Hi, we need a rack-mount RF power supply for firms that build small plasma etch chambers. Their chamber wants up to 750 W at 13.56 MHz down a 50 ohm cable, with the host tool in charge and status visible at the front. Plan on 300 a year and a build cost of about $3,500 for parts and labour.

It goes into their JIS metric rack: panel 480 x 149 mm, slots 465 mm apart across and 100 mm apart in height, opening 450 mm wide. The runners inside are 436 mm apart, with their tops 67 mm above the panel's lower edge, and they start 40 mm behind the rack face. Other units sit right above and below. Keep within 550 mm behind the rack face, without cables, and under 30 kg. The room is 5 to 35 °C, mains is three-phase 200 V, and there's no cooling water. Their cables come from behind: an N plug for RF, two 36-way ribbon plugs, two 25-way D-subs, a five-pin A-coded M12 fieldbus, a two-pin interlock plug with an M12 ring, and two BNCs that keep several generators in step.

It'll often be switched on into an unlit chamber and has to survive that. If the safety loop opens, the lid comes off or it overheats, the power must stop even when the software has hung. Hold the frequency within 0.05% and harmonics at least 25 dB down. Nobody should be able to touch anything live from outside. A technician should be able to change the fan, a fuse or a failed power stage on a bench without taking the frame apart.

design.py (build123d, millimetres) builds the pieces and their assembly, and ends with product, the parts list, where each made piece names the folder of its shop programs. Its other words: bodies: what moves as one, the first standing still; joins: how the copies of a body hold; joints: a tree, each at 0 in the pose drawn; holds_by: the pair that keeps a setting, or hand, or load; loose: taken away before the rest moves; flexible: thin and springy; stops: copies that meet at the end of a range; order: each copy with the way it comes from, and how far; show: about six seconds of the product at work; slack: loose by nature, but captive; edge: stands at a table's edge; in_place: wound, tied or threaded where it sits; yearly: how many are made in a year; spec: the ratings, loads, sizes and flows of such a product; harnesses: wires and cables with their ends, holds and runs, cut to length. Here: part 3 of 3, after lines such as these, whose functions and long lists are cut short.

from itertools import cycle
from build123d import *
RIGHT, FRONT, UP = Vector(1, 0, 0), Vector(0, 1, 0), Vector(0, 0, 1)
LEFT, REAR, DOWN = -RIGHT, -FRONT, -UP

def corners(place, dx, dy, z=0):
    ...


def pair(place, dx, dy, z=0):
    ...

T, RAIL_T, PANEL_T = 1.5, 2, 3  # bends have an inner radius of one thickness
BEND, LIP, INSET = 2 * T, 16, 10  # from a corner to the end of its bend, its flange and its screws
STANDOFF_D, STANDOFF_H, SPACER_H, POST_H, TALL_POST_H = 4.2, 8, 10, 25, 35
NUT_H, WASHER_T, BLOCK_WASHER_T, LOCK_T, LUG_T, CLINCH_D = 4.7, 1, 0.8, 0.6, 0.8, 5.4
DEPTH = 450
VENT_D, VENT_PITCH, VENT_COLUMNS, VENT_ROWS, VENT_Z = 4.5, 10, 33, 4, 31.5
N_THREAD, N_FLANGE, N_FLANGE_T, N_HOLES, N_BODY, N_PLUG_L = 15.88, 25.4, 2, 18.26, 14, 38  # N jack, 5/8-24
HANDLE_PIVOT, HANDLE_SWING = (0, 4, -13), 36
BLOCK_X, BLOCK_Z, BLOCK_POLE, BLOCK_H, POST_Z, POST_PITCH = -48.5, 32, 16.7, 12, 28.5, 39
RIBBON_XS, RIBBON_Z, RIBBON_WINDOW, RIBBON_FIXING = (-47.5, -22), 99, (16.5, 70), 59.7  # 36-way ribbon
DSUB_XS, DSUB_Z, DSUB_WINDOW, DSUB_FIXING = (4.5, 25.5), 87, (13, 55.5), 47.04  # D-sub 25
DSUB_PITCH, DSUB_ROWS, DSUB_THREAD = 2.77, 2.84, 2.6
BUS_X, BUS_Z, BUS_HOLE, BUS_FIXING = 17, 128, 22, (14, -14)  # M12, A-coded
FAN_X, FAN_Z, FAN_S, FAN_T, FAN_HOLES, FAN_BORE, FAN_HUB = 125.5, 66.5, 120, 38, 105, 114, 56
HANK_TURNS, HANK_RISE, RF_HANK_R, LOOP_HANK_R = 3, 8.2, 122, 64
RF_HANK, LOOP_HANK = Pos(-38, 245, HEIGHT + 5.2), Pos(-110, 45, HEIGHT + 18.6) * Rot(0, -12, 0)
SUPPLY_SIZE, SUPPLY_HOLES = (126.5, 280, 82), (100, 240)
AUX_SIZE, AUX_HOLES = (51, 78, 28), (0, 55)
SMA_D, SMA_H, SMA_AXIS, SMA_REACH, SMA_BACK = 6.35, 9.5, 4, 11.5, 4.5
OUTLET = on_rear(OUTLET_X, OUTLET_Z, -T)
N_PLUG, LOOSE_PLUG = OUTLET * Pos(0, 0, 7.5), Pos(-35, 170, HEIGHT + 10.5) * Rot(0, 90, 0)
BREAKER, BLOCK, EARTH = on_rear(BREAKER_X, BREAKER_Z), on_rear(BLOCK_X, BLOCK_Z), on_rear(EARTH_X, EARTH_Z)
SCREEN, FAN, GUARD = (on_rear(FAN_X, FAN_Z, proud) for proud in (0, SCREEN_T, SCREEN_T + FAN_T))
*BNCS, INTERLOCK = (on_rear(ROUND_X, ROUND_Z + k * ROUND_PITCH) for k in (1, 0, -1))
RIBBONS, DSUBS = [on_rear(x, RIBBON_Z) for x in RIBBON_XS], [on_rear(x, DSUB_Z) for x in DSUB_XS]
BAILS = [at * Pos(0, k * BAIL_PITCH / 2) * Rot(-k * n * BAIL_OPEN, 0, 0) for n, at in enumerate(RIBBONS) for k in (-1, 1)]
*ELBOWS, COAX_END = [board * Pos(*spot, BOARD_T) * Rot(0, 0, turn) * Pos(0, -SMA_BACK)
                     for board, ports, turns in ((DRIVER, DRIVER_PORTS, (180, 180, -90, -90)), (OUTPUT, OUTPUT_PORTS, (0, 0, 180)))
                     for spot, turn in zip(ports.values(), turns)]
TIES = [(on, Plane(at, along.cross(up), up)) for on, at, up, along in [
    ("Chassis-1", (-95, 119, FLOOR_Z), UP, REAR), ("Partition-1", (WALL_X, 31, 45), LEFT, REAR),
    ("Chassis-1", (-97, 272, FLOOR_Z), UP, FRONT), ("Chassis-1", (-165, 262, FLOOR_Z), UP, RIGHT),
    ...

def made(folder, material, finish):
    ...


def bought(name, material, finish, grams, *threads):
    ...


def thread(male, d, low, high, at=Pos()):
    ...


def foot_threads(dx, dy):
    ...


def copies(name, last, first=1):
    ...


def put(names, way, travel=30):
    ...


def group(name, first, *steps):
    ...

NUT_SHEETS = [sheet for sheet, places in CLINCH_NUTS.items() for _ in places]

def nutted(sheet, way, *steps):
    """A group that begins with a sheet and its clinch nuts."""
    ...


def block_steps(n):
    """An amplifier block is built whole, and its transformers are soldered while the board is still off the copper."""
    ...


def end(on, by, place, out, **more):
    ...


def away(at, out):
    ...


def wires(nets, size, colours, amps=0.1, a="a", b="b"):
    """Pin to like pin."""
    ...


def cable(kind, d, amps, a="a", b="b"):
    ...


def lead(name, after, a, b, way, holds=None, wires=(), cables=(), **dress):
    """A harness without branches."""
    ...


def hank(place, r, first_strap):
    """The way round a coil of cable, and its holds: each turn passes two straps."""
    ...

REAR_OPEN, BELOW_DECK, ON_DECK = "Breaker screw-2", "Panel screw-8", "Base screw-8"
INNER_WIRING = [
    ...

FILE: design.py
    lead("RF output", ON_DECK, end("Coax terminal-1", "solder", COAX_END * Pos(0, SMA_REACH, SMA_AXIS), REAR),
         end("RF outlet-1", "solder", OUTLET * Pos(0, 0, -14), FRONT), [115], cables=cable("RG400 coax", 5, 3.9)),
]

# The cables to the host tool, which closes the interlock loop
LAST = "Jack screw-2"  # each cable comes with its plugs on rather than after them
RF_TURNS, RF_TIES = hank(RF_HANK, RF_HANK_R, 3)
LOOP_TURNS, LOOP_TIES = hank(LOOP_HANK, LOOP_HANK_R, 1)
OUTER_WIRING = [
    lead("RF cable", LAST, end("RF outlet-1", "N", N_PLUG * Pos(0, 0, N_PLUG_L), REAR, drawn="RF plug-1"),
         end("RF plug-2", "solder", LOOSE_PLUG * Pos(0, 0, N_PLUG_L), RIGHT),  # the plug for the matching box
         [442, (-186, -76, 132), (-188, -88, 165), (-190, -70, 199), (-191, -25, 210), (-192, 60, 195), *RF_TURNS, 135, (60, 185, 180)],
         RF_TIES, cables=cable("grey coax", 8, 3.9)),
    # a round two-pin plug with an M12 ring, not one of the coded M12 range
    lead("Interlock cable", LAST, end("Interlock socket-1", "M12 2", INTERLOCK * Pos(0, 0, 32), REAR, drawn="Interlock plug-1"),
         away((-56, 15, 204), FRONT),
         [230, (-77, -56, 84), (-110, -63, 102), (-145, -50, 131), (-171, -14, 156), *LOOP_TURNS, 31], LOOP_TIES,
         cables=cable("2x0.75 grey cable", 7, 0.13)),
    lead("Serial cable", LAST, end("Dsub socket-2", "D-sub 25", DSUBS[1] * Pos(0, 0, 48), REAR, drawn="Serial plug-1"),
         away((-132, 70, 245), RIGHT + DOWN * 2),
         [360, (12, -78, 82), (-48, -88, 105), (-93, -58, 135), (-97, -8, 157), (-98, 35, 162), (-108, 65, 200)],
         cables=cable("8x0.25 blue cable", 8, 0)),
    lead("Control cable", LAST, end("Ribbon socket-1", "ribbon 36", RIBBONS[0] * Pos(0, 0, 42), REAR, drawn="Control plug-1"),
         away((-47, -110, -55), UP), [194, (-49, -76, 87), (-48, -98, 35), (-45, -106, -8)],
         cables=cable("36x0.2 white cable", 14, 0), cover="white spiral"),
    lead("Earth lead", LAST, end("Earth stud-1", "ring M5", EARTH * Pos(0, 0, NUT_H + WASHER_T), RIGHT + DOWN * 2, row=REAR),
         away((-62, -40, -77), UP * 2 + LEFT), [108, (-87, -22, -27)], wires=wires("PE", "2.5 mm2", "green", 0)),
]

STEEL, ALUMINIUM, CHROMATE = "steel DC01", "aluminium 5052-H32", "#b9b394 zinc steel"
FAN_UNIT = "mains axial fan 120 x 120 x 38, 200 V 20 W, 160 m3/h"
BREAKER_UNIT = "moulded-case circuit breaker 3-pole 20 A 240 V, 60 x 72 x 60"
BLOCK_UNIT = "feed-through terminal block, 3 poles, M4, 250 V 40 A"
RIBBON_UNIT, DSUB_UNIT = "ribbon-contact socket 36-way, upright", "D-sub socket 25-way, upright"
SWITCH_UNIT = "lever microswitch V3, roller lever 25 mm, 5 A 250 V"
SUNK_SCREW = bought("countersunk cross-recess screw ISO 7046 M3 x 6", "steel", "nickel", 0.4, thread(True, 3, -6, -T))

product = {
    "name": "Rack-mount RF generator, 13.56 MHz, 750 W",
    "yearly": 300,
    "pieces": {
        **{name: made(name.lower().replace(" ", "_"), material, finish) for names, material, finish in [
            (["Chassis", "Rear panel", "Front wall", "Left side", "Right side", "Partition", "Fan duct", "Deck",
              "Outlet bracket", "Breaker bracket", "Slide rail", "Fan screen"], STEEL, CHROMATE),
            (["Cover"], ALUMINIUM, "#b9b394 aluminium"),
            (["Terminal cover"], "PC V0", "white plastic"),
            (["Front panel"], ALUMINIUM, "#b4b9b2 paint"),
            (["Amplifier hood", "Output shield", "Driver shield", "Load plate"], ALUMINIUM, "aluminium"),
            (["Rack ear"], "aluminium 6063-T6", "#b9b394 aluminium"),
            (["Heat sink"], "aluminium 6063-T6", "aluminium"),
            (["Fin pack"], "aluminium 1050-H14", "aluminium"),
            (["Spreader", "Liner"], "copper", "copper"),
            (["Drain plate", "Centre tap"], "copper", "tin"),
            (["Output winding", "Filter coil"], "copper winding", "copper"),
            (["Amplifier board", "Output board", "Driver board", "Control board", "Interface board", "Lamp board",
              "Fuse board"], "FR4", "green plastic"),  # the output board is a low-loss laminate
        ] for name in names},
        "MOSFET": bought("RF power MOSFET 50 V 300 W, flanged, 107 W loss", "copper", "white plastic", 16),
        "Ferrite sleeve": bought("ferrite sleeve NiZn 17.5 x 9.5 x 28.5", "ferrite", "dark grey plastic", 23),
        "Input transformer": bought("broadband RF transformer 4:1, 2 to 30 MHz, 10 W, on a NiZn two-hole core 13.3 x 14.3 x 7.5",
                                    "ferrite", "dark grey plastic", 6),
        "Balance resistor": bought("flanged RF resistor 100 ohm, rated 250 W, 25 x 9.5, 17 W loss", "copper", "white plastic", 6),
        "Cover switch": bought(SWITCH_UNIT, "PBT", "black plastic", 6),
        "Switch lever": bought(SWITCH_UNIT, "stainless steel 304", "stainless steel", 0.8),
        "Thermal switch": bought("flanged thermal switch, normally closed, 90 C", "phenolic", "black plastic", 6),
        "Main supply": bought("enclosed power supply, adjustable, set to 40 V, 37 A, three-phase 200 V, with fans, fuses and inrush limiter",
                              "aluminium", "aluminium", 3800, *[thread(False, 4, 0, 8, at) for at in corners(Pos(), *SUPPLY_HOLES)]),
        "Auxiliary supply": bought("enclosed power supply 24 V 25 W, 200 V input", "aluminium", "aluminium", 150,
                                   *[thread(False, 3, 0, 5.5, at) for at in pair(Pos(), *AUX_HOLES)]),
        "Line filter": bought("three-phase mains filter 250 V 20 A", "steel", "nickel", 400),
        "Contactor": bought("miniature contactor 3-pole 20 A, coil 24 V DC 3 W", "PA6-GF30 V0", "light grey plastic", 220),
        "Breaker": bought(BREAKER_UNIT, "BMC", "#c3c8cc plastic", 280),
        "Breaker toggle": bought(BREAKER_UNIT, "PA6-GF30 V0", "black plastic", 5),
        "Terminal block": bought(BLOCK_UNIT, "phenolic", "black plastic", 40),
        "Terminal inserts": bought(BLOCK_UNIT, "brass", "brass", 33,
                                   *[thread(False, 4, 2.5, BLOCK_H + 0.5, at) for at in GridLocations(BLOCK_POLE, 0, 3, 1)]),
        "Fan frame": bought(FAN_UNIT, "die-cast aluminium", "aluminium", 340),
        "Fan rotor": bought(FAN_UNIT, "PC V0", "black plastic", 200),
        "Fan guard": bought("wire finger guard 120 mm", "steel", "chrome", 45),
        "Fan grommet": bought("rubber grommet 12 x 8 x 1.5", "rubber", "black rubber", 1),
        "Grommet": bought("rubber grommet 20 x 15 x 1.5", "rubber", "black rubber", 2),
        "RF outlet": bought("N jack 50 ohm, square flange, for RG400", "brass", "nickel", 35, thread(True, N_THREAD, 7, 17)),
        "RF plug": bought("N plug 50 ohm, clamp type", "brass", "nickel", 45, thread(False, N_THREAD, 0, 11)),
        "SMA jack": bought("SMA jack 50 ohm, upright", "brass", "brass", 1.5),
        "SMA elbow": bought("SMA jack 50 ohm, right-angled", "brass", "brass", 4),
        "Coax terminal": bought("solder-in board terminal for RG400 coax, right-angled", "brass", "tin", 4),
        "BNC jack": bought("BNC jack 50 ohm, upright", "brass", "nickel", 9),
        "Dust cap": bought("push-on dust cap for BNC", "LDPE", "white plastic", 0.6),
        "Interlock socket": bought("round socket M12 x 1, 2 pins", "brass", "nickel", 8, thread(True, 12, 0, 8)),
        "Socket nut": bought("thin panel nut M12x1, hexagon 14, 2 thick, brass", "brass", "nickel", 1.1, thread(False, 12, 0, 2)),
        "Interlock plug": bought("round cable plug M12 x 1, 2 pins", "brass", "nickel", 16, thread(False, 12, 2.5, 8)),
        "Fieldbus socket": bought("M12 A-coded socket, 5 pins, square flange", "brass", "nickel", 18, thread(True, 12, 3, 12),
                                  *foot_threads(*BUS_FIXING)),
        "Ribbon socket": bought(RIBBON_UNIT, "steel", "nickel", 12, *foot_threads(0, RIBBON_FIXING)),
        "Ribbon insert": bought(RIBBON_UNIT, "PBT-GF30 V0", "#1f3f94 plastic", 9),
        "Bail clip": bought("wire bail clip for a ribbon-contact socket", "stainless spring steel 301", "nickel", 0.3) | {"flexible": True},
        "Control plug": bought("ribbon-contact cable plug 36-way, metal hood", "steel", "chrome", 45),
        "Dsub socket": bought(DSUB_UNIT, "steel", "nickel", 8, *foot_threads(0, DSUB_FIXING),
                              *[thread(False, DSUB_THREAD, -2, 4, at) for at in pair(Pos(), 0, DSUB_FIXING)]),
        "Dsub insert": bought(DSUB_UNIT, "PBT-GF30 V0", "black plastic", 6),
        "Serial plug": bought("D-sub cable plug 25-way, metal hood", "zinc", "nickel", 60),
        "Jack screw": bought("D-sub jack screw M2.6 x 22", "steel", "nickel", 3, thread(True, DSUB_THREAD, -22, -17)),
        "Lock washer": bought("toothed lock washer DIN 6798 A, M5", "spring steel", "zinc steel", 0.2),
        "Spring washer": bought("spring lock washer M4, DIN 127 B, 4.1 x 7.6 x 0.9", "spring steel", "zinc steel", 0.2),
        "Flange washer": bought("spring lock washer M3, DIN 7980, square section, 3.1 x 5.6 x 1", "spring steel", "zinc steel", 0.1),
        "Cable tie": bought("cable tie 4 x 100", "PA6", "white plastic", 0.4) | {"flexible": True},
        "Tie mount": bought("adhesive cable tie mount 19 x 19, heat-stabilised, to 105 C", "PA6", "white plastic", 1),
        "Spacer": bought("hexagon standoff M3 x 10, female-female, 5.5 across flats, brass", "brass", "nickel", 1.6,
                         thread(False, 3, 0, SPACER_H)),
        "Post": bought("male-female hexagon standoff M3 x 25 + 6, 5.5 across flats, brass", "brass", "nickel", 5.6,
                       thread(True, 3, -6, 0), thread(False, 3, POST_H - 6, POST_H)),
        "Tall post": bought("male-female hexagon standoff M3 x 35 + 6, 5.5 across flats, brass", "brass", "nickel", 7.8,
                            thread(True, 3, -6, 0), thread(False, 3, TALL_POST_H - 6, TALL_POST_H)),
        "Cover screw": SUNK_SCREW,
        "Frame screw": SUNK_SCREW,
        **{name: {"bought": standard} for standard, names in {
            "ROD M5x30": ["Earth stud"], "ISO4032 M5": ["Earth nut"], "ISO7089 M5": ["Earth washer"], "ISO7089 M4": ["Block washer"],
            "ISO4032 M3": ["Post nut"], "CLINCH M4": ["Clinch nut"], "STANDOFF M3x8": ["Standoff"], "ISO4762 M4x14": ["Spreader screw"],
            "ISO7045 M3x6": ["Chassis screw", "Rear screw", "Board screw", "Shield screw", "Socket screw"],
            "ISO7045 M3x14": ["Interlock screw"],
            "ISO7045 M3x8": ["Hood screw", "Amplifier screw", "Flange screw", "Switch screw"],
            "ISO7045 M4x6": ["Foot screw", "Rail screw", "Earth screw"], "ISO7045 M4x8": ["Panel screw", "Base screw"],
            "ISO7045 M4x10": ["Ear screw"], "ISO7045 M4x20": ["Block screw"], "ISO7045 M4x45": ["Fan screw", "Breaker screw"],
        }.items() for name in names},
    },
    "bodies": {"case": [], "toggle": ["Breaker toggle-1"], "rotor": ["Fan rotor-1"],
               **{f"cap {k}": [f"Dust cap-{k}"] for k in (1, 2)}, **{f"bail {k}": [f"Bail clip-{k}"] for k in (3, 4)}},
    "joins": [
        # standoffs and nuts are clinched: the sheet flows into a groove, so they need no interference
        *[[standoff, sheet, "press"]
          for standoff, sheet in zip(copies("Standoff", 20), ["Chassis-1"] * 4 + ["Deck-1"] * 12 + ["Front wall-1"] * 4)],
        *[[f"Clinch nut-{k}", f"{sheet}-1", "press"] for k, sheet in enumerate(NUT_SHEETS, 1)],
        ["Fin pack-1", "Heat sink-1", "glue"],
        *[join for k, n in zip((1, 2, 3, 4), (1, 1, 2, 2)) for join in (
            [f"MOSFET-{k}", f"Amplifier board-{n}", "solder"], [f"Drain plate-{k}", f"Amplifier board-{n}", "solder"],
            [f"Liner-{k}", f"Drain plate-{k}", "solder"], [f"Liner-{k}", f"Centre tap-{n}", "solder"],
            [f"Ferrite sleeve-{k}", f"Liner-{k}", "glue"], [f"Filter coil-{k}", "Output board-1", "solder"])],
        *[[f"{name}-{n}", f"Amplifier board-{n}", "solder"]
          for name in ("Centre tap", "Output winding", "Input transformer") for n in (1, 2)],
        *[[part, "Output board-1", "solder"] for part in ("Balance resistor-1", "Coax terminal-1")],
        *[[socket, "Interface board-1", "solder"] for socket in [
            "Interlock socket-1", "Fieldbus socket-1", *copies("BNC jack", 2), *copies("Ribbon insert", 2), *copies("Dsub insert", 2)]],
        *[[f"SMA jack-{k}", board, "solder"] for k, board in enumerate(["Interface board-1"] * 2 + copies("Amplifier board", 2) * 2, 1)],
        *[[f"SMA elbow-{k}", board, "solder"] for k, board in enumerate(["Driver board-1"] * 4 + ["Output board-1"] * 2, 1)],
        # these two bails are latched over the plug's ears; unlatched, they swing like the other two
        *[[bail, "Ribbon socket-1", "linked"] for bail in copies("Bail clip", 2)],
        *[[bail, "Control plug-1", "clamp"] for bail in copies("Bail clip", 2)],
        *[[f"Tie mount-{k}", on, "glue"] for k, (on, _) in enumerate(TIES, 1)],
    ],
    "joints": [
        {"name": "breaker", "type": "hinge", "on": "case", "moves": "toggle", "at": (BREAKER * Pos(HANDLE_PIVOT)).position,
         "axis": LEFT, "range": [0, HANDLE_SWING], "holds_by": ["Breaker-1", "Breaker toggle-1"]},
        {"name": "fan", "type": "hinge", "on": "case", "moves": "rotor", "at": FAN.position, "axis": FRONT},
        *[{"name": f"cap {k}", "type": "slide", "on": "case", "moves": f"cap {k}", "at": at.position, "axis": REAR,
           "range": [0, 14], "loose": True} for k, at in enumerate(BNCS, 1)],
        *[{"name": f"bail {k}", "type": "hinge", "on": "case", "moves": f"bail {k}", "at": BAILS[k - 1].position, "axis": RIGHT,
           "slack": True} for k in (3, 4)],
    ],
    "stops": [{"joint": "breaker", "at": angle, "between": ["Breaker toggle-1", "Breaker-1"]} for angle in (0, HANDLE_SWING)],
    "order": [
        nutted("Chassis", DOWN, put(copies("Standoff", 4), DOWN)), {"put": ["@Chassis"]},
        nutted("Partition", FRONT), put("@Partition", UP), nutted("Breaker bracket", FRONT), put("@Breaker bracket", UP),
        put(["Main supply-1", "Auxiliary supply-1", "Line filter-1", "Contactor-1", "Fuse board-1", "Fan duct-1"], UP, 150),
        put(copies("Base screw", 4) + copies("Chassis screw", 6) + copies("Chassis screw", 13, 12), DOWN),
        put(copies("Chassis screw", 11, 10), LEFT),
        put(copies("Foot screw", 8) + copies("Board screw", 4) + copies("Tie mount", 5, 3) + ["Tie mount-1", "Tie mount-12"], UP, 150),
        put("Spring washer-14", UP), put("Earth screw-2", UP),
        put(["Cover switch-1", "Switch lever-1", "Tie mount-2"], LEFT), put(copies("Interlock screw", 2), LEFT),
        put(["Breaker-1", "Breaker toggle-1"], REAR, 80), put(copies("Breaker screw", 2), REAR, 80),
        nutted("Rear panel", FRONT,
               put("Outlet bracket-1", FRONT), put(copies("Rear screw", 2), REAR),
               put("RF outlet-1", REAR), put(copies("Rear screw", 6, 3), REAR),
               put(["Terminal block-1", "Terminal inserts-1"], REAR), put(copies("Block washer", 2), REAR),
               put(copies("Block screw", 2) + copies("Post", 4), REAR),
               group("earth", "Earth stud-1", put("Earth nut-1", REAR)), put("@earth", REAR), put("Earth washer-1", REAR),
               put(["Lock washer-1", *copies("Post nut", 4)], FRONT), put("Earth nut-2", FRONT),
               put("Lock washer-2", FRONT), put("Earth nut-4", FRONT),
               put(["Fan grommet-1", "Fan screen-1"], REAR), put(["Fan frame-1", "Fan rotor-1"], REAR), put("Fan guard-1", REAR),
               put(copies("Spring washer", 12, 9), REAR), put(copies("Fan screw", 4), REAR, 60),
               put("Spring washer-13", REAR), put("Earth screw-1", REAR),
               put(copies("Spacer", 4), FRONT), put(copies("Rear screw", 10, 7), REAR, 60),
               group("interface", "Interface board-1",
                     put(copies("SMA jack", 2), FRONT), put(["Interlock socket-1", "Fieldbus socket-1", *copies("BNC jack", 2)], REAR),
                     *[put([f"{kind} socket-{k}", f"{kind} insert-{k}"], REAR) for kind in ("Ribbon", "Dsub") for k in (1, 2)],
                     put(copies("Socket screw", 10), FRONT)),
               put("@interface", FRONT, 50), put(copies("Board screw", 8, 5), FRONT), put("Socket nut-1", REAR)),
        put("@Rear panel", REAR, 60), put(copies("Panel screw", 8, 7), REAR, 60),
        group("front", "Front wall-1", put(copies("Standoff", 20, 17), FRONT), put("Lamp board-1", REAR),
              put(copies("Board screw", 12, 9), REAR)),
        put("@front", FRONT), put(copies("Frame screw", 21, 20), FRONT),
        group("deck", "Deck-1", put(copies("Standoff", 16, 5), DOWN), put(copies("Tie mount", 10, 6) + ["Grommet-8"], UP),
              put("Load plate-1", UP), put(copies("Chassis screw", 17, 14), DOWN),
              group("output", "Output board-1", put(["Coax terminal-1", *copies("SMA elbow", 6, 5), *copies("Filter coil", 4)], UP)),
              put("@output", UP), group("driver", "Driver board-1", put(copies("SMA elbow", 4), UP)), put("@driver", UP),
              put("Control board-1", UP), put(copies("Post", 8, 5) + copies("Tall post", 4) + copies("Board screw", 16, 13), UP),
              put("Balance resistor-1", UP, 50), put(copies("Flange washer", 10, 9), UP, 50), put(copies("Flange screw", 10, 9), UP, 50)),
        put("@deck", UP, 150), put(copies("Chassis screw", 9, 7), RIGHT),
        nutted("Left side", RIGHT), put("@Left side", LEFT), put(copies("Frame screw", 11), LEFT), put(copies("Grommet", 7), RIGHT),
        group("amplifier", "Heat sink-1", put("Fin pack-1", DOWN, 60),
              *block_steps(1), *block_steps(2), put(copies("Thermal switch", 2) + ["Tie mount-11"], UP),
              put(copies("Spring washer", 8), UP), put(copies("Spreader screw", 8) + copies("Switch screw", 4), UP)),
        put("@amplifier", UP, 150), put(copies("Base screw", 8, 5), DOWN),
        put(["Amplifier hood-1", "Output shield-1", "Driver shield-1"], UP, 90),
        put(copies("Hood screw", 4) + copies("Shield screw", 8), UP, 90),
        nutted("Right side", LEFT), put("@Right side", RIGHT), put(copies("Frame screw", 19, 12), RIGHT),
        put("Cover-1", DOWN), put(copies("Cover screw", 12), DOWN), put("Cover-2", UP), put(copies("Cover screw", 24, 13), UP),
        put(["Slide rail-1", "Rack ear-1"], LEFT), put(copies("Rail screw", 4) + copies("Ear screw", 3), LEFT),
        put(["Slide rail-2", "Rack ear-2"], RIGHT), put(copies("Rail screw", 8, 5) + copies("Ear screw", 6, 4), RIGHT),
        put("Front panel-1", FRONT), put(copies("Panel screw", 6), FRONT),
        put("Terminal cover-1", REAR), put(copies("Rear screw", 14, 11), REAR),
        put(["RF plug-1", "Interlock plug-1", "Control plug-1", "Serial plug-1", *copies("Dust cap", 2)], REAR, 60),
        put("RF plug-2", UP), put(copies("Jack screw", 2), REAR, 60), put("Lock washer-3", REAR, 15), put("Earth nut-3", REAR, 15),
        {"put": copies("Cable tie", 4), "in_place": "tied"},
        {"put": copies("Bail clip", 4), "in_place": "opened"},  # they come sprung into their sockets' eyes
    ],
    "harnesses": INNER_WIRING + OUTER_WIRING,
    "edge": [0, -1, 2],
    "show": [{"move": {"breaker": HANDLE_SWING}, "seconds": 1}, {"light": True, "seconds": 1},
             {"move": {"fan": 2160}, "seconds": 4, "steady": True}],
    "spec": {"volts": 200, "watts": 1500, "range_c": [5, 35], "grams": 23000,
             "ip": 20,  # with the terminal cover on
             "mates": [["RF outlet-1", "N jack"], ["Fieldbus socket-1", "M12x1"]],
             "flows": [{"of": "air", "bar": 0.0008, "in": [FAN_X, DEPTH - INSET, VENT_Z], "out": [FAN_X, INSET, FAN_Z]}]},
}
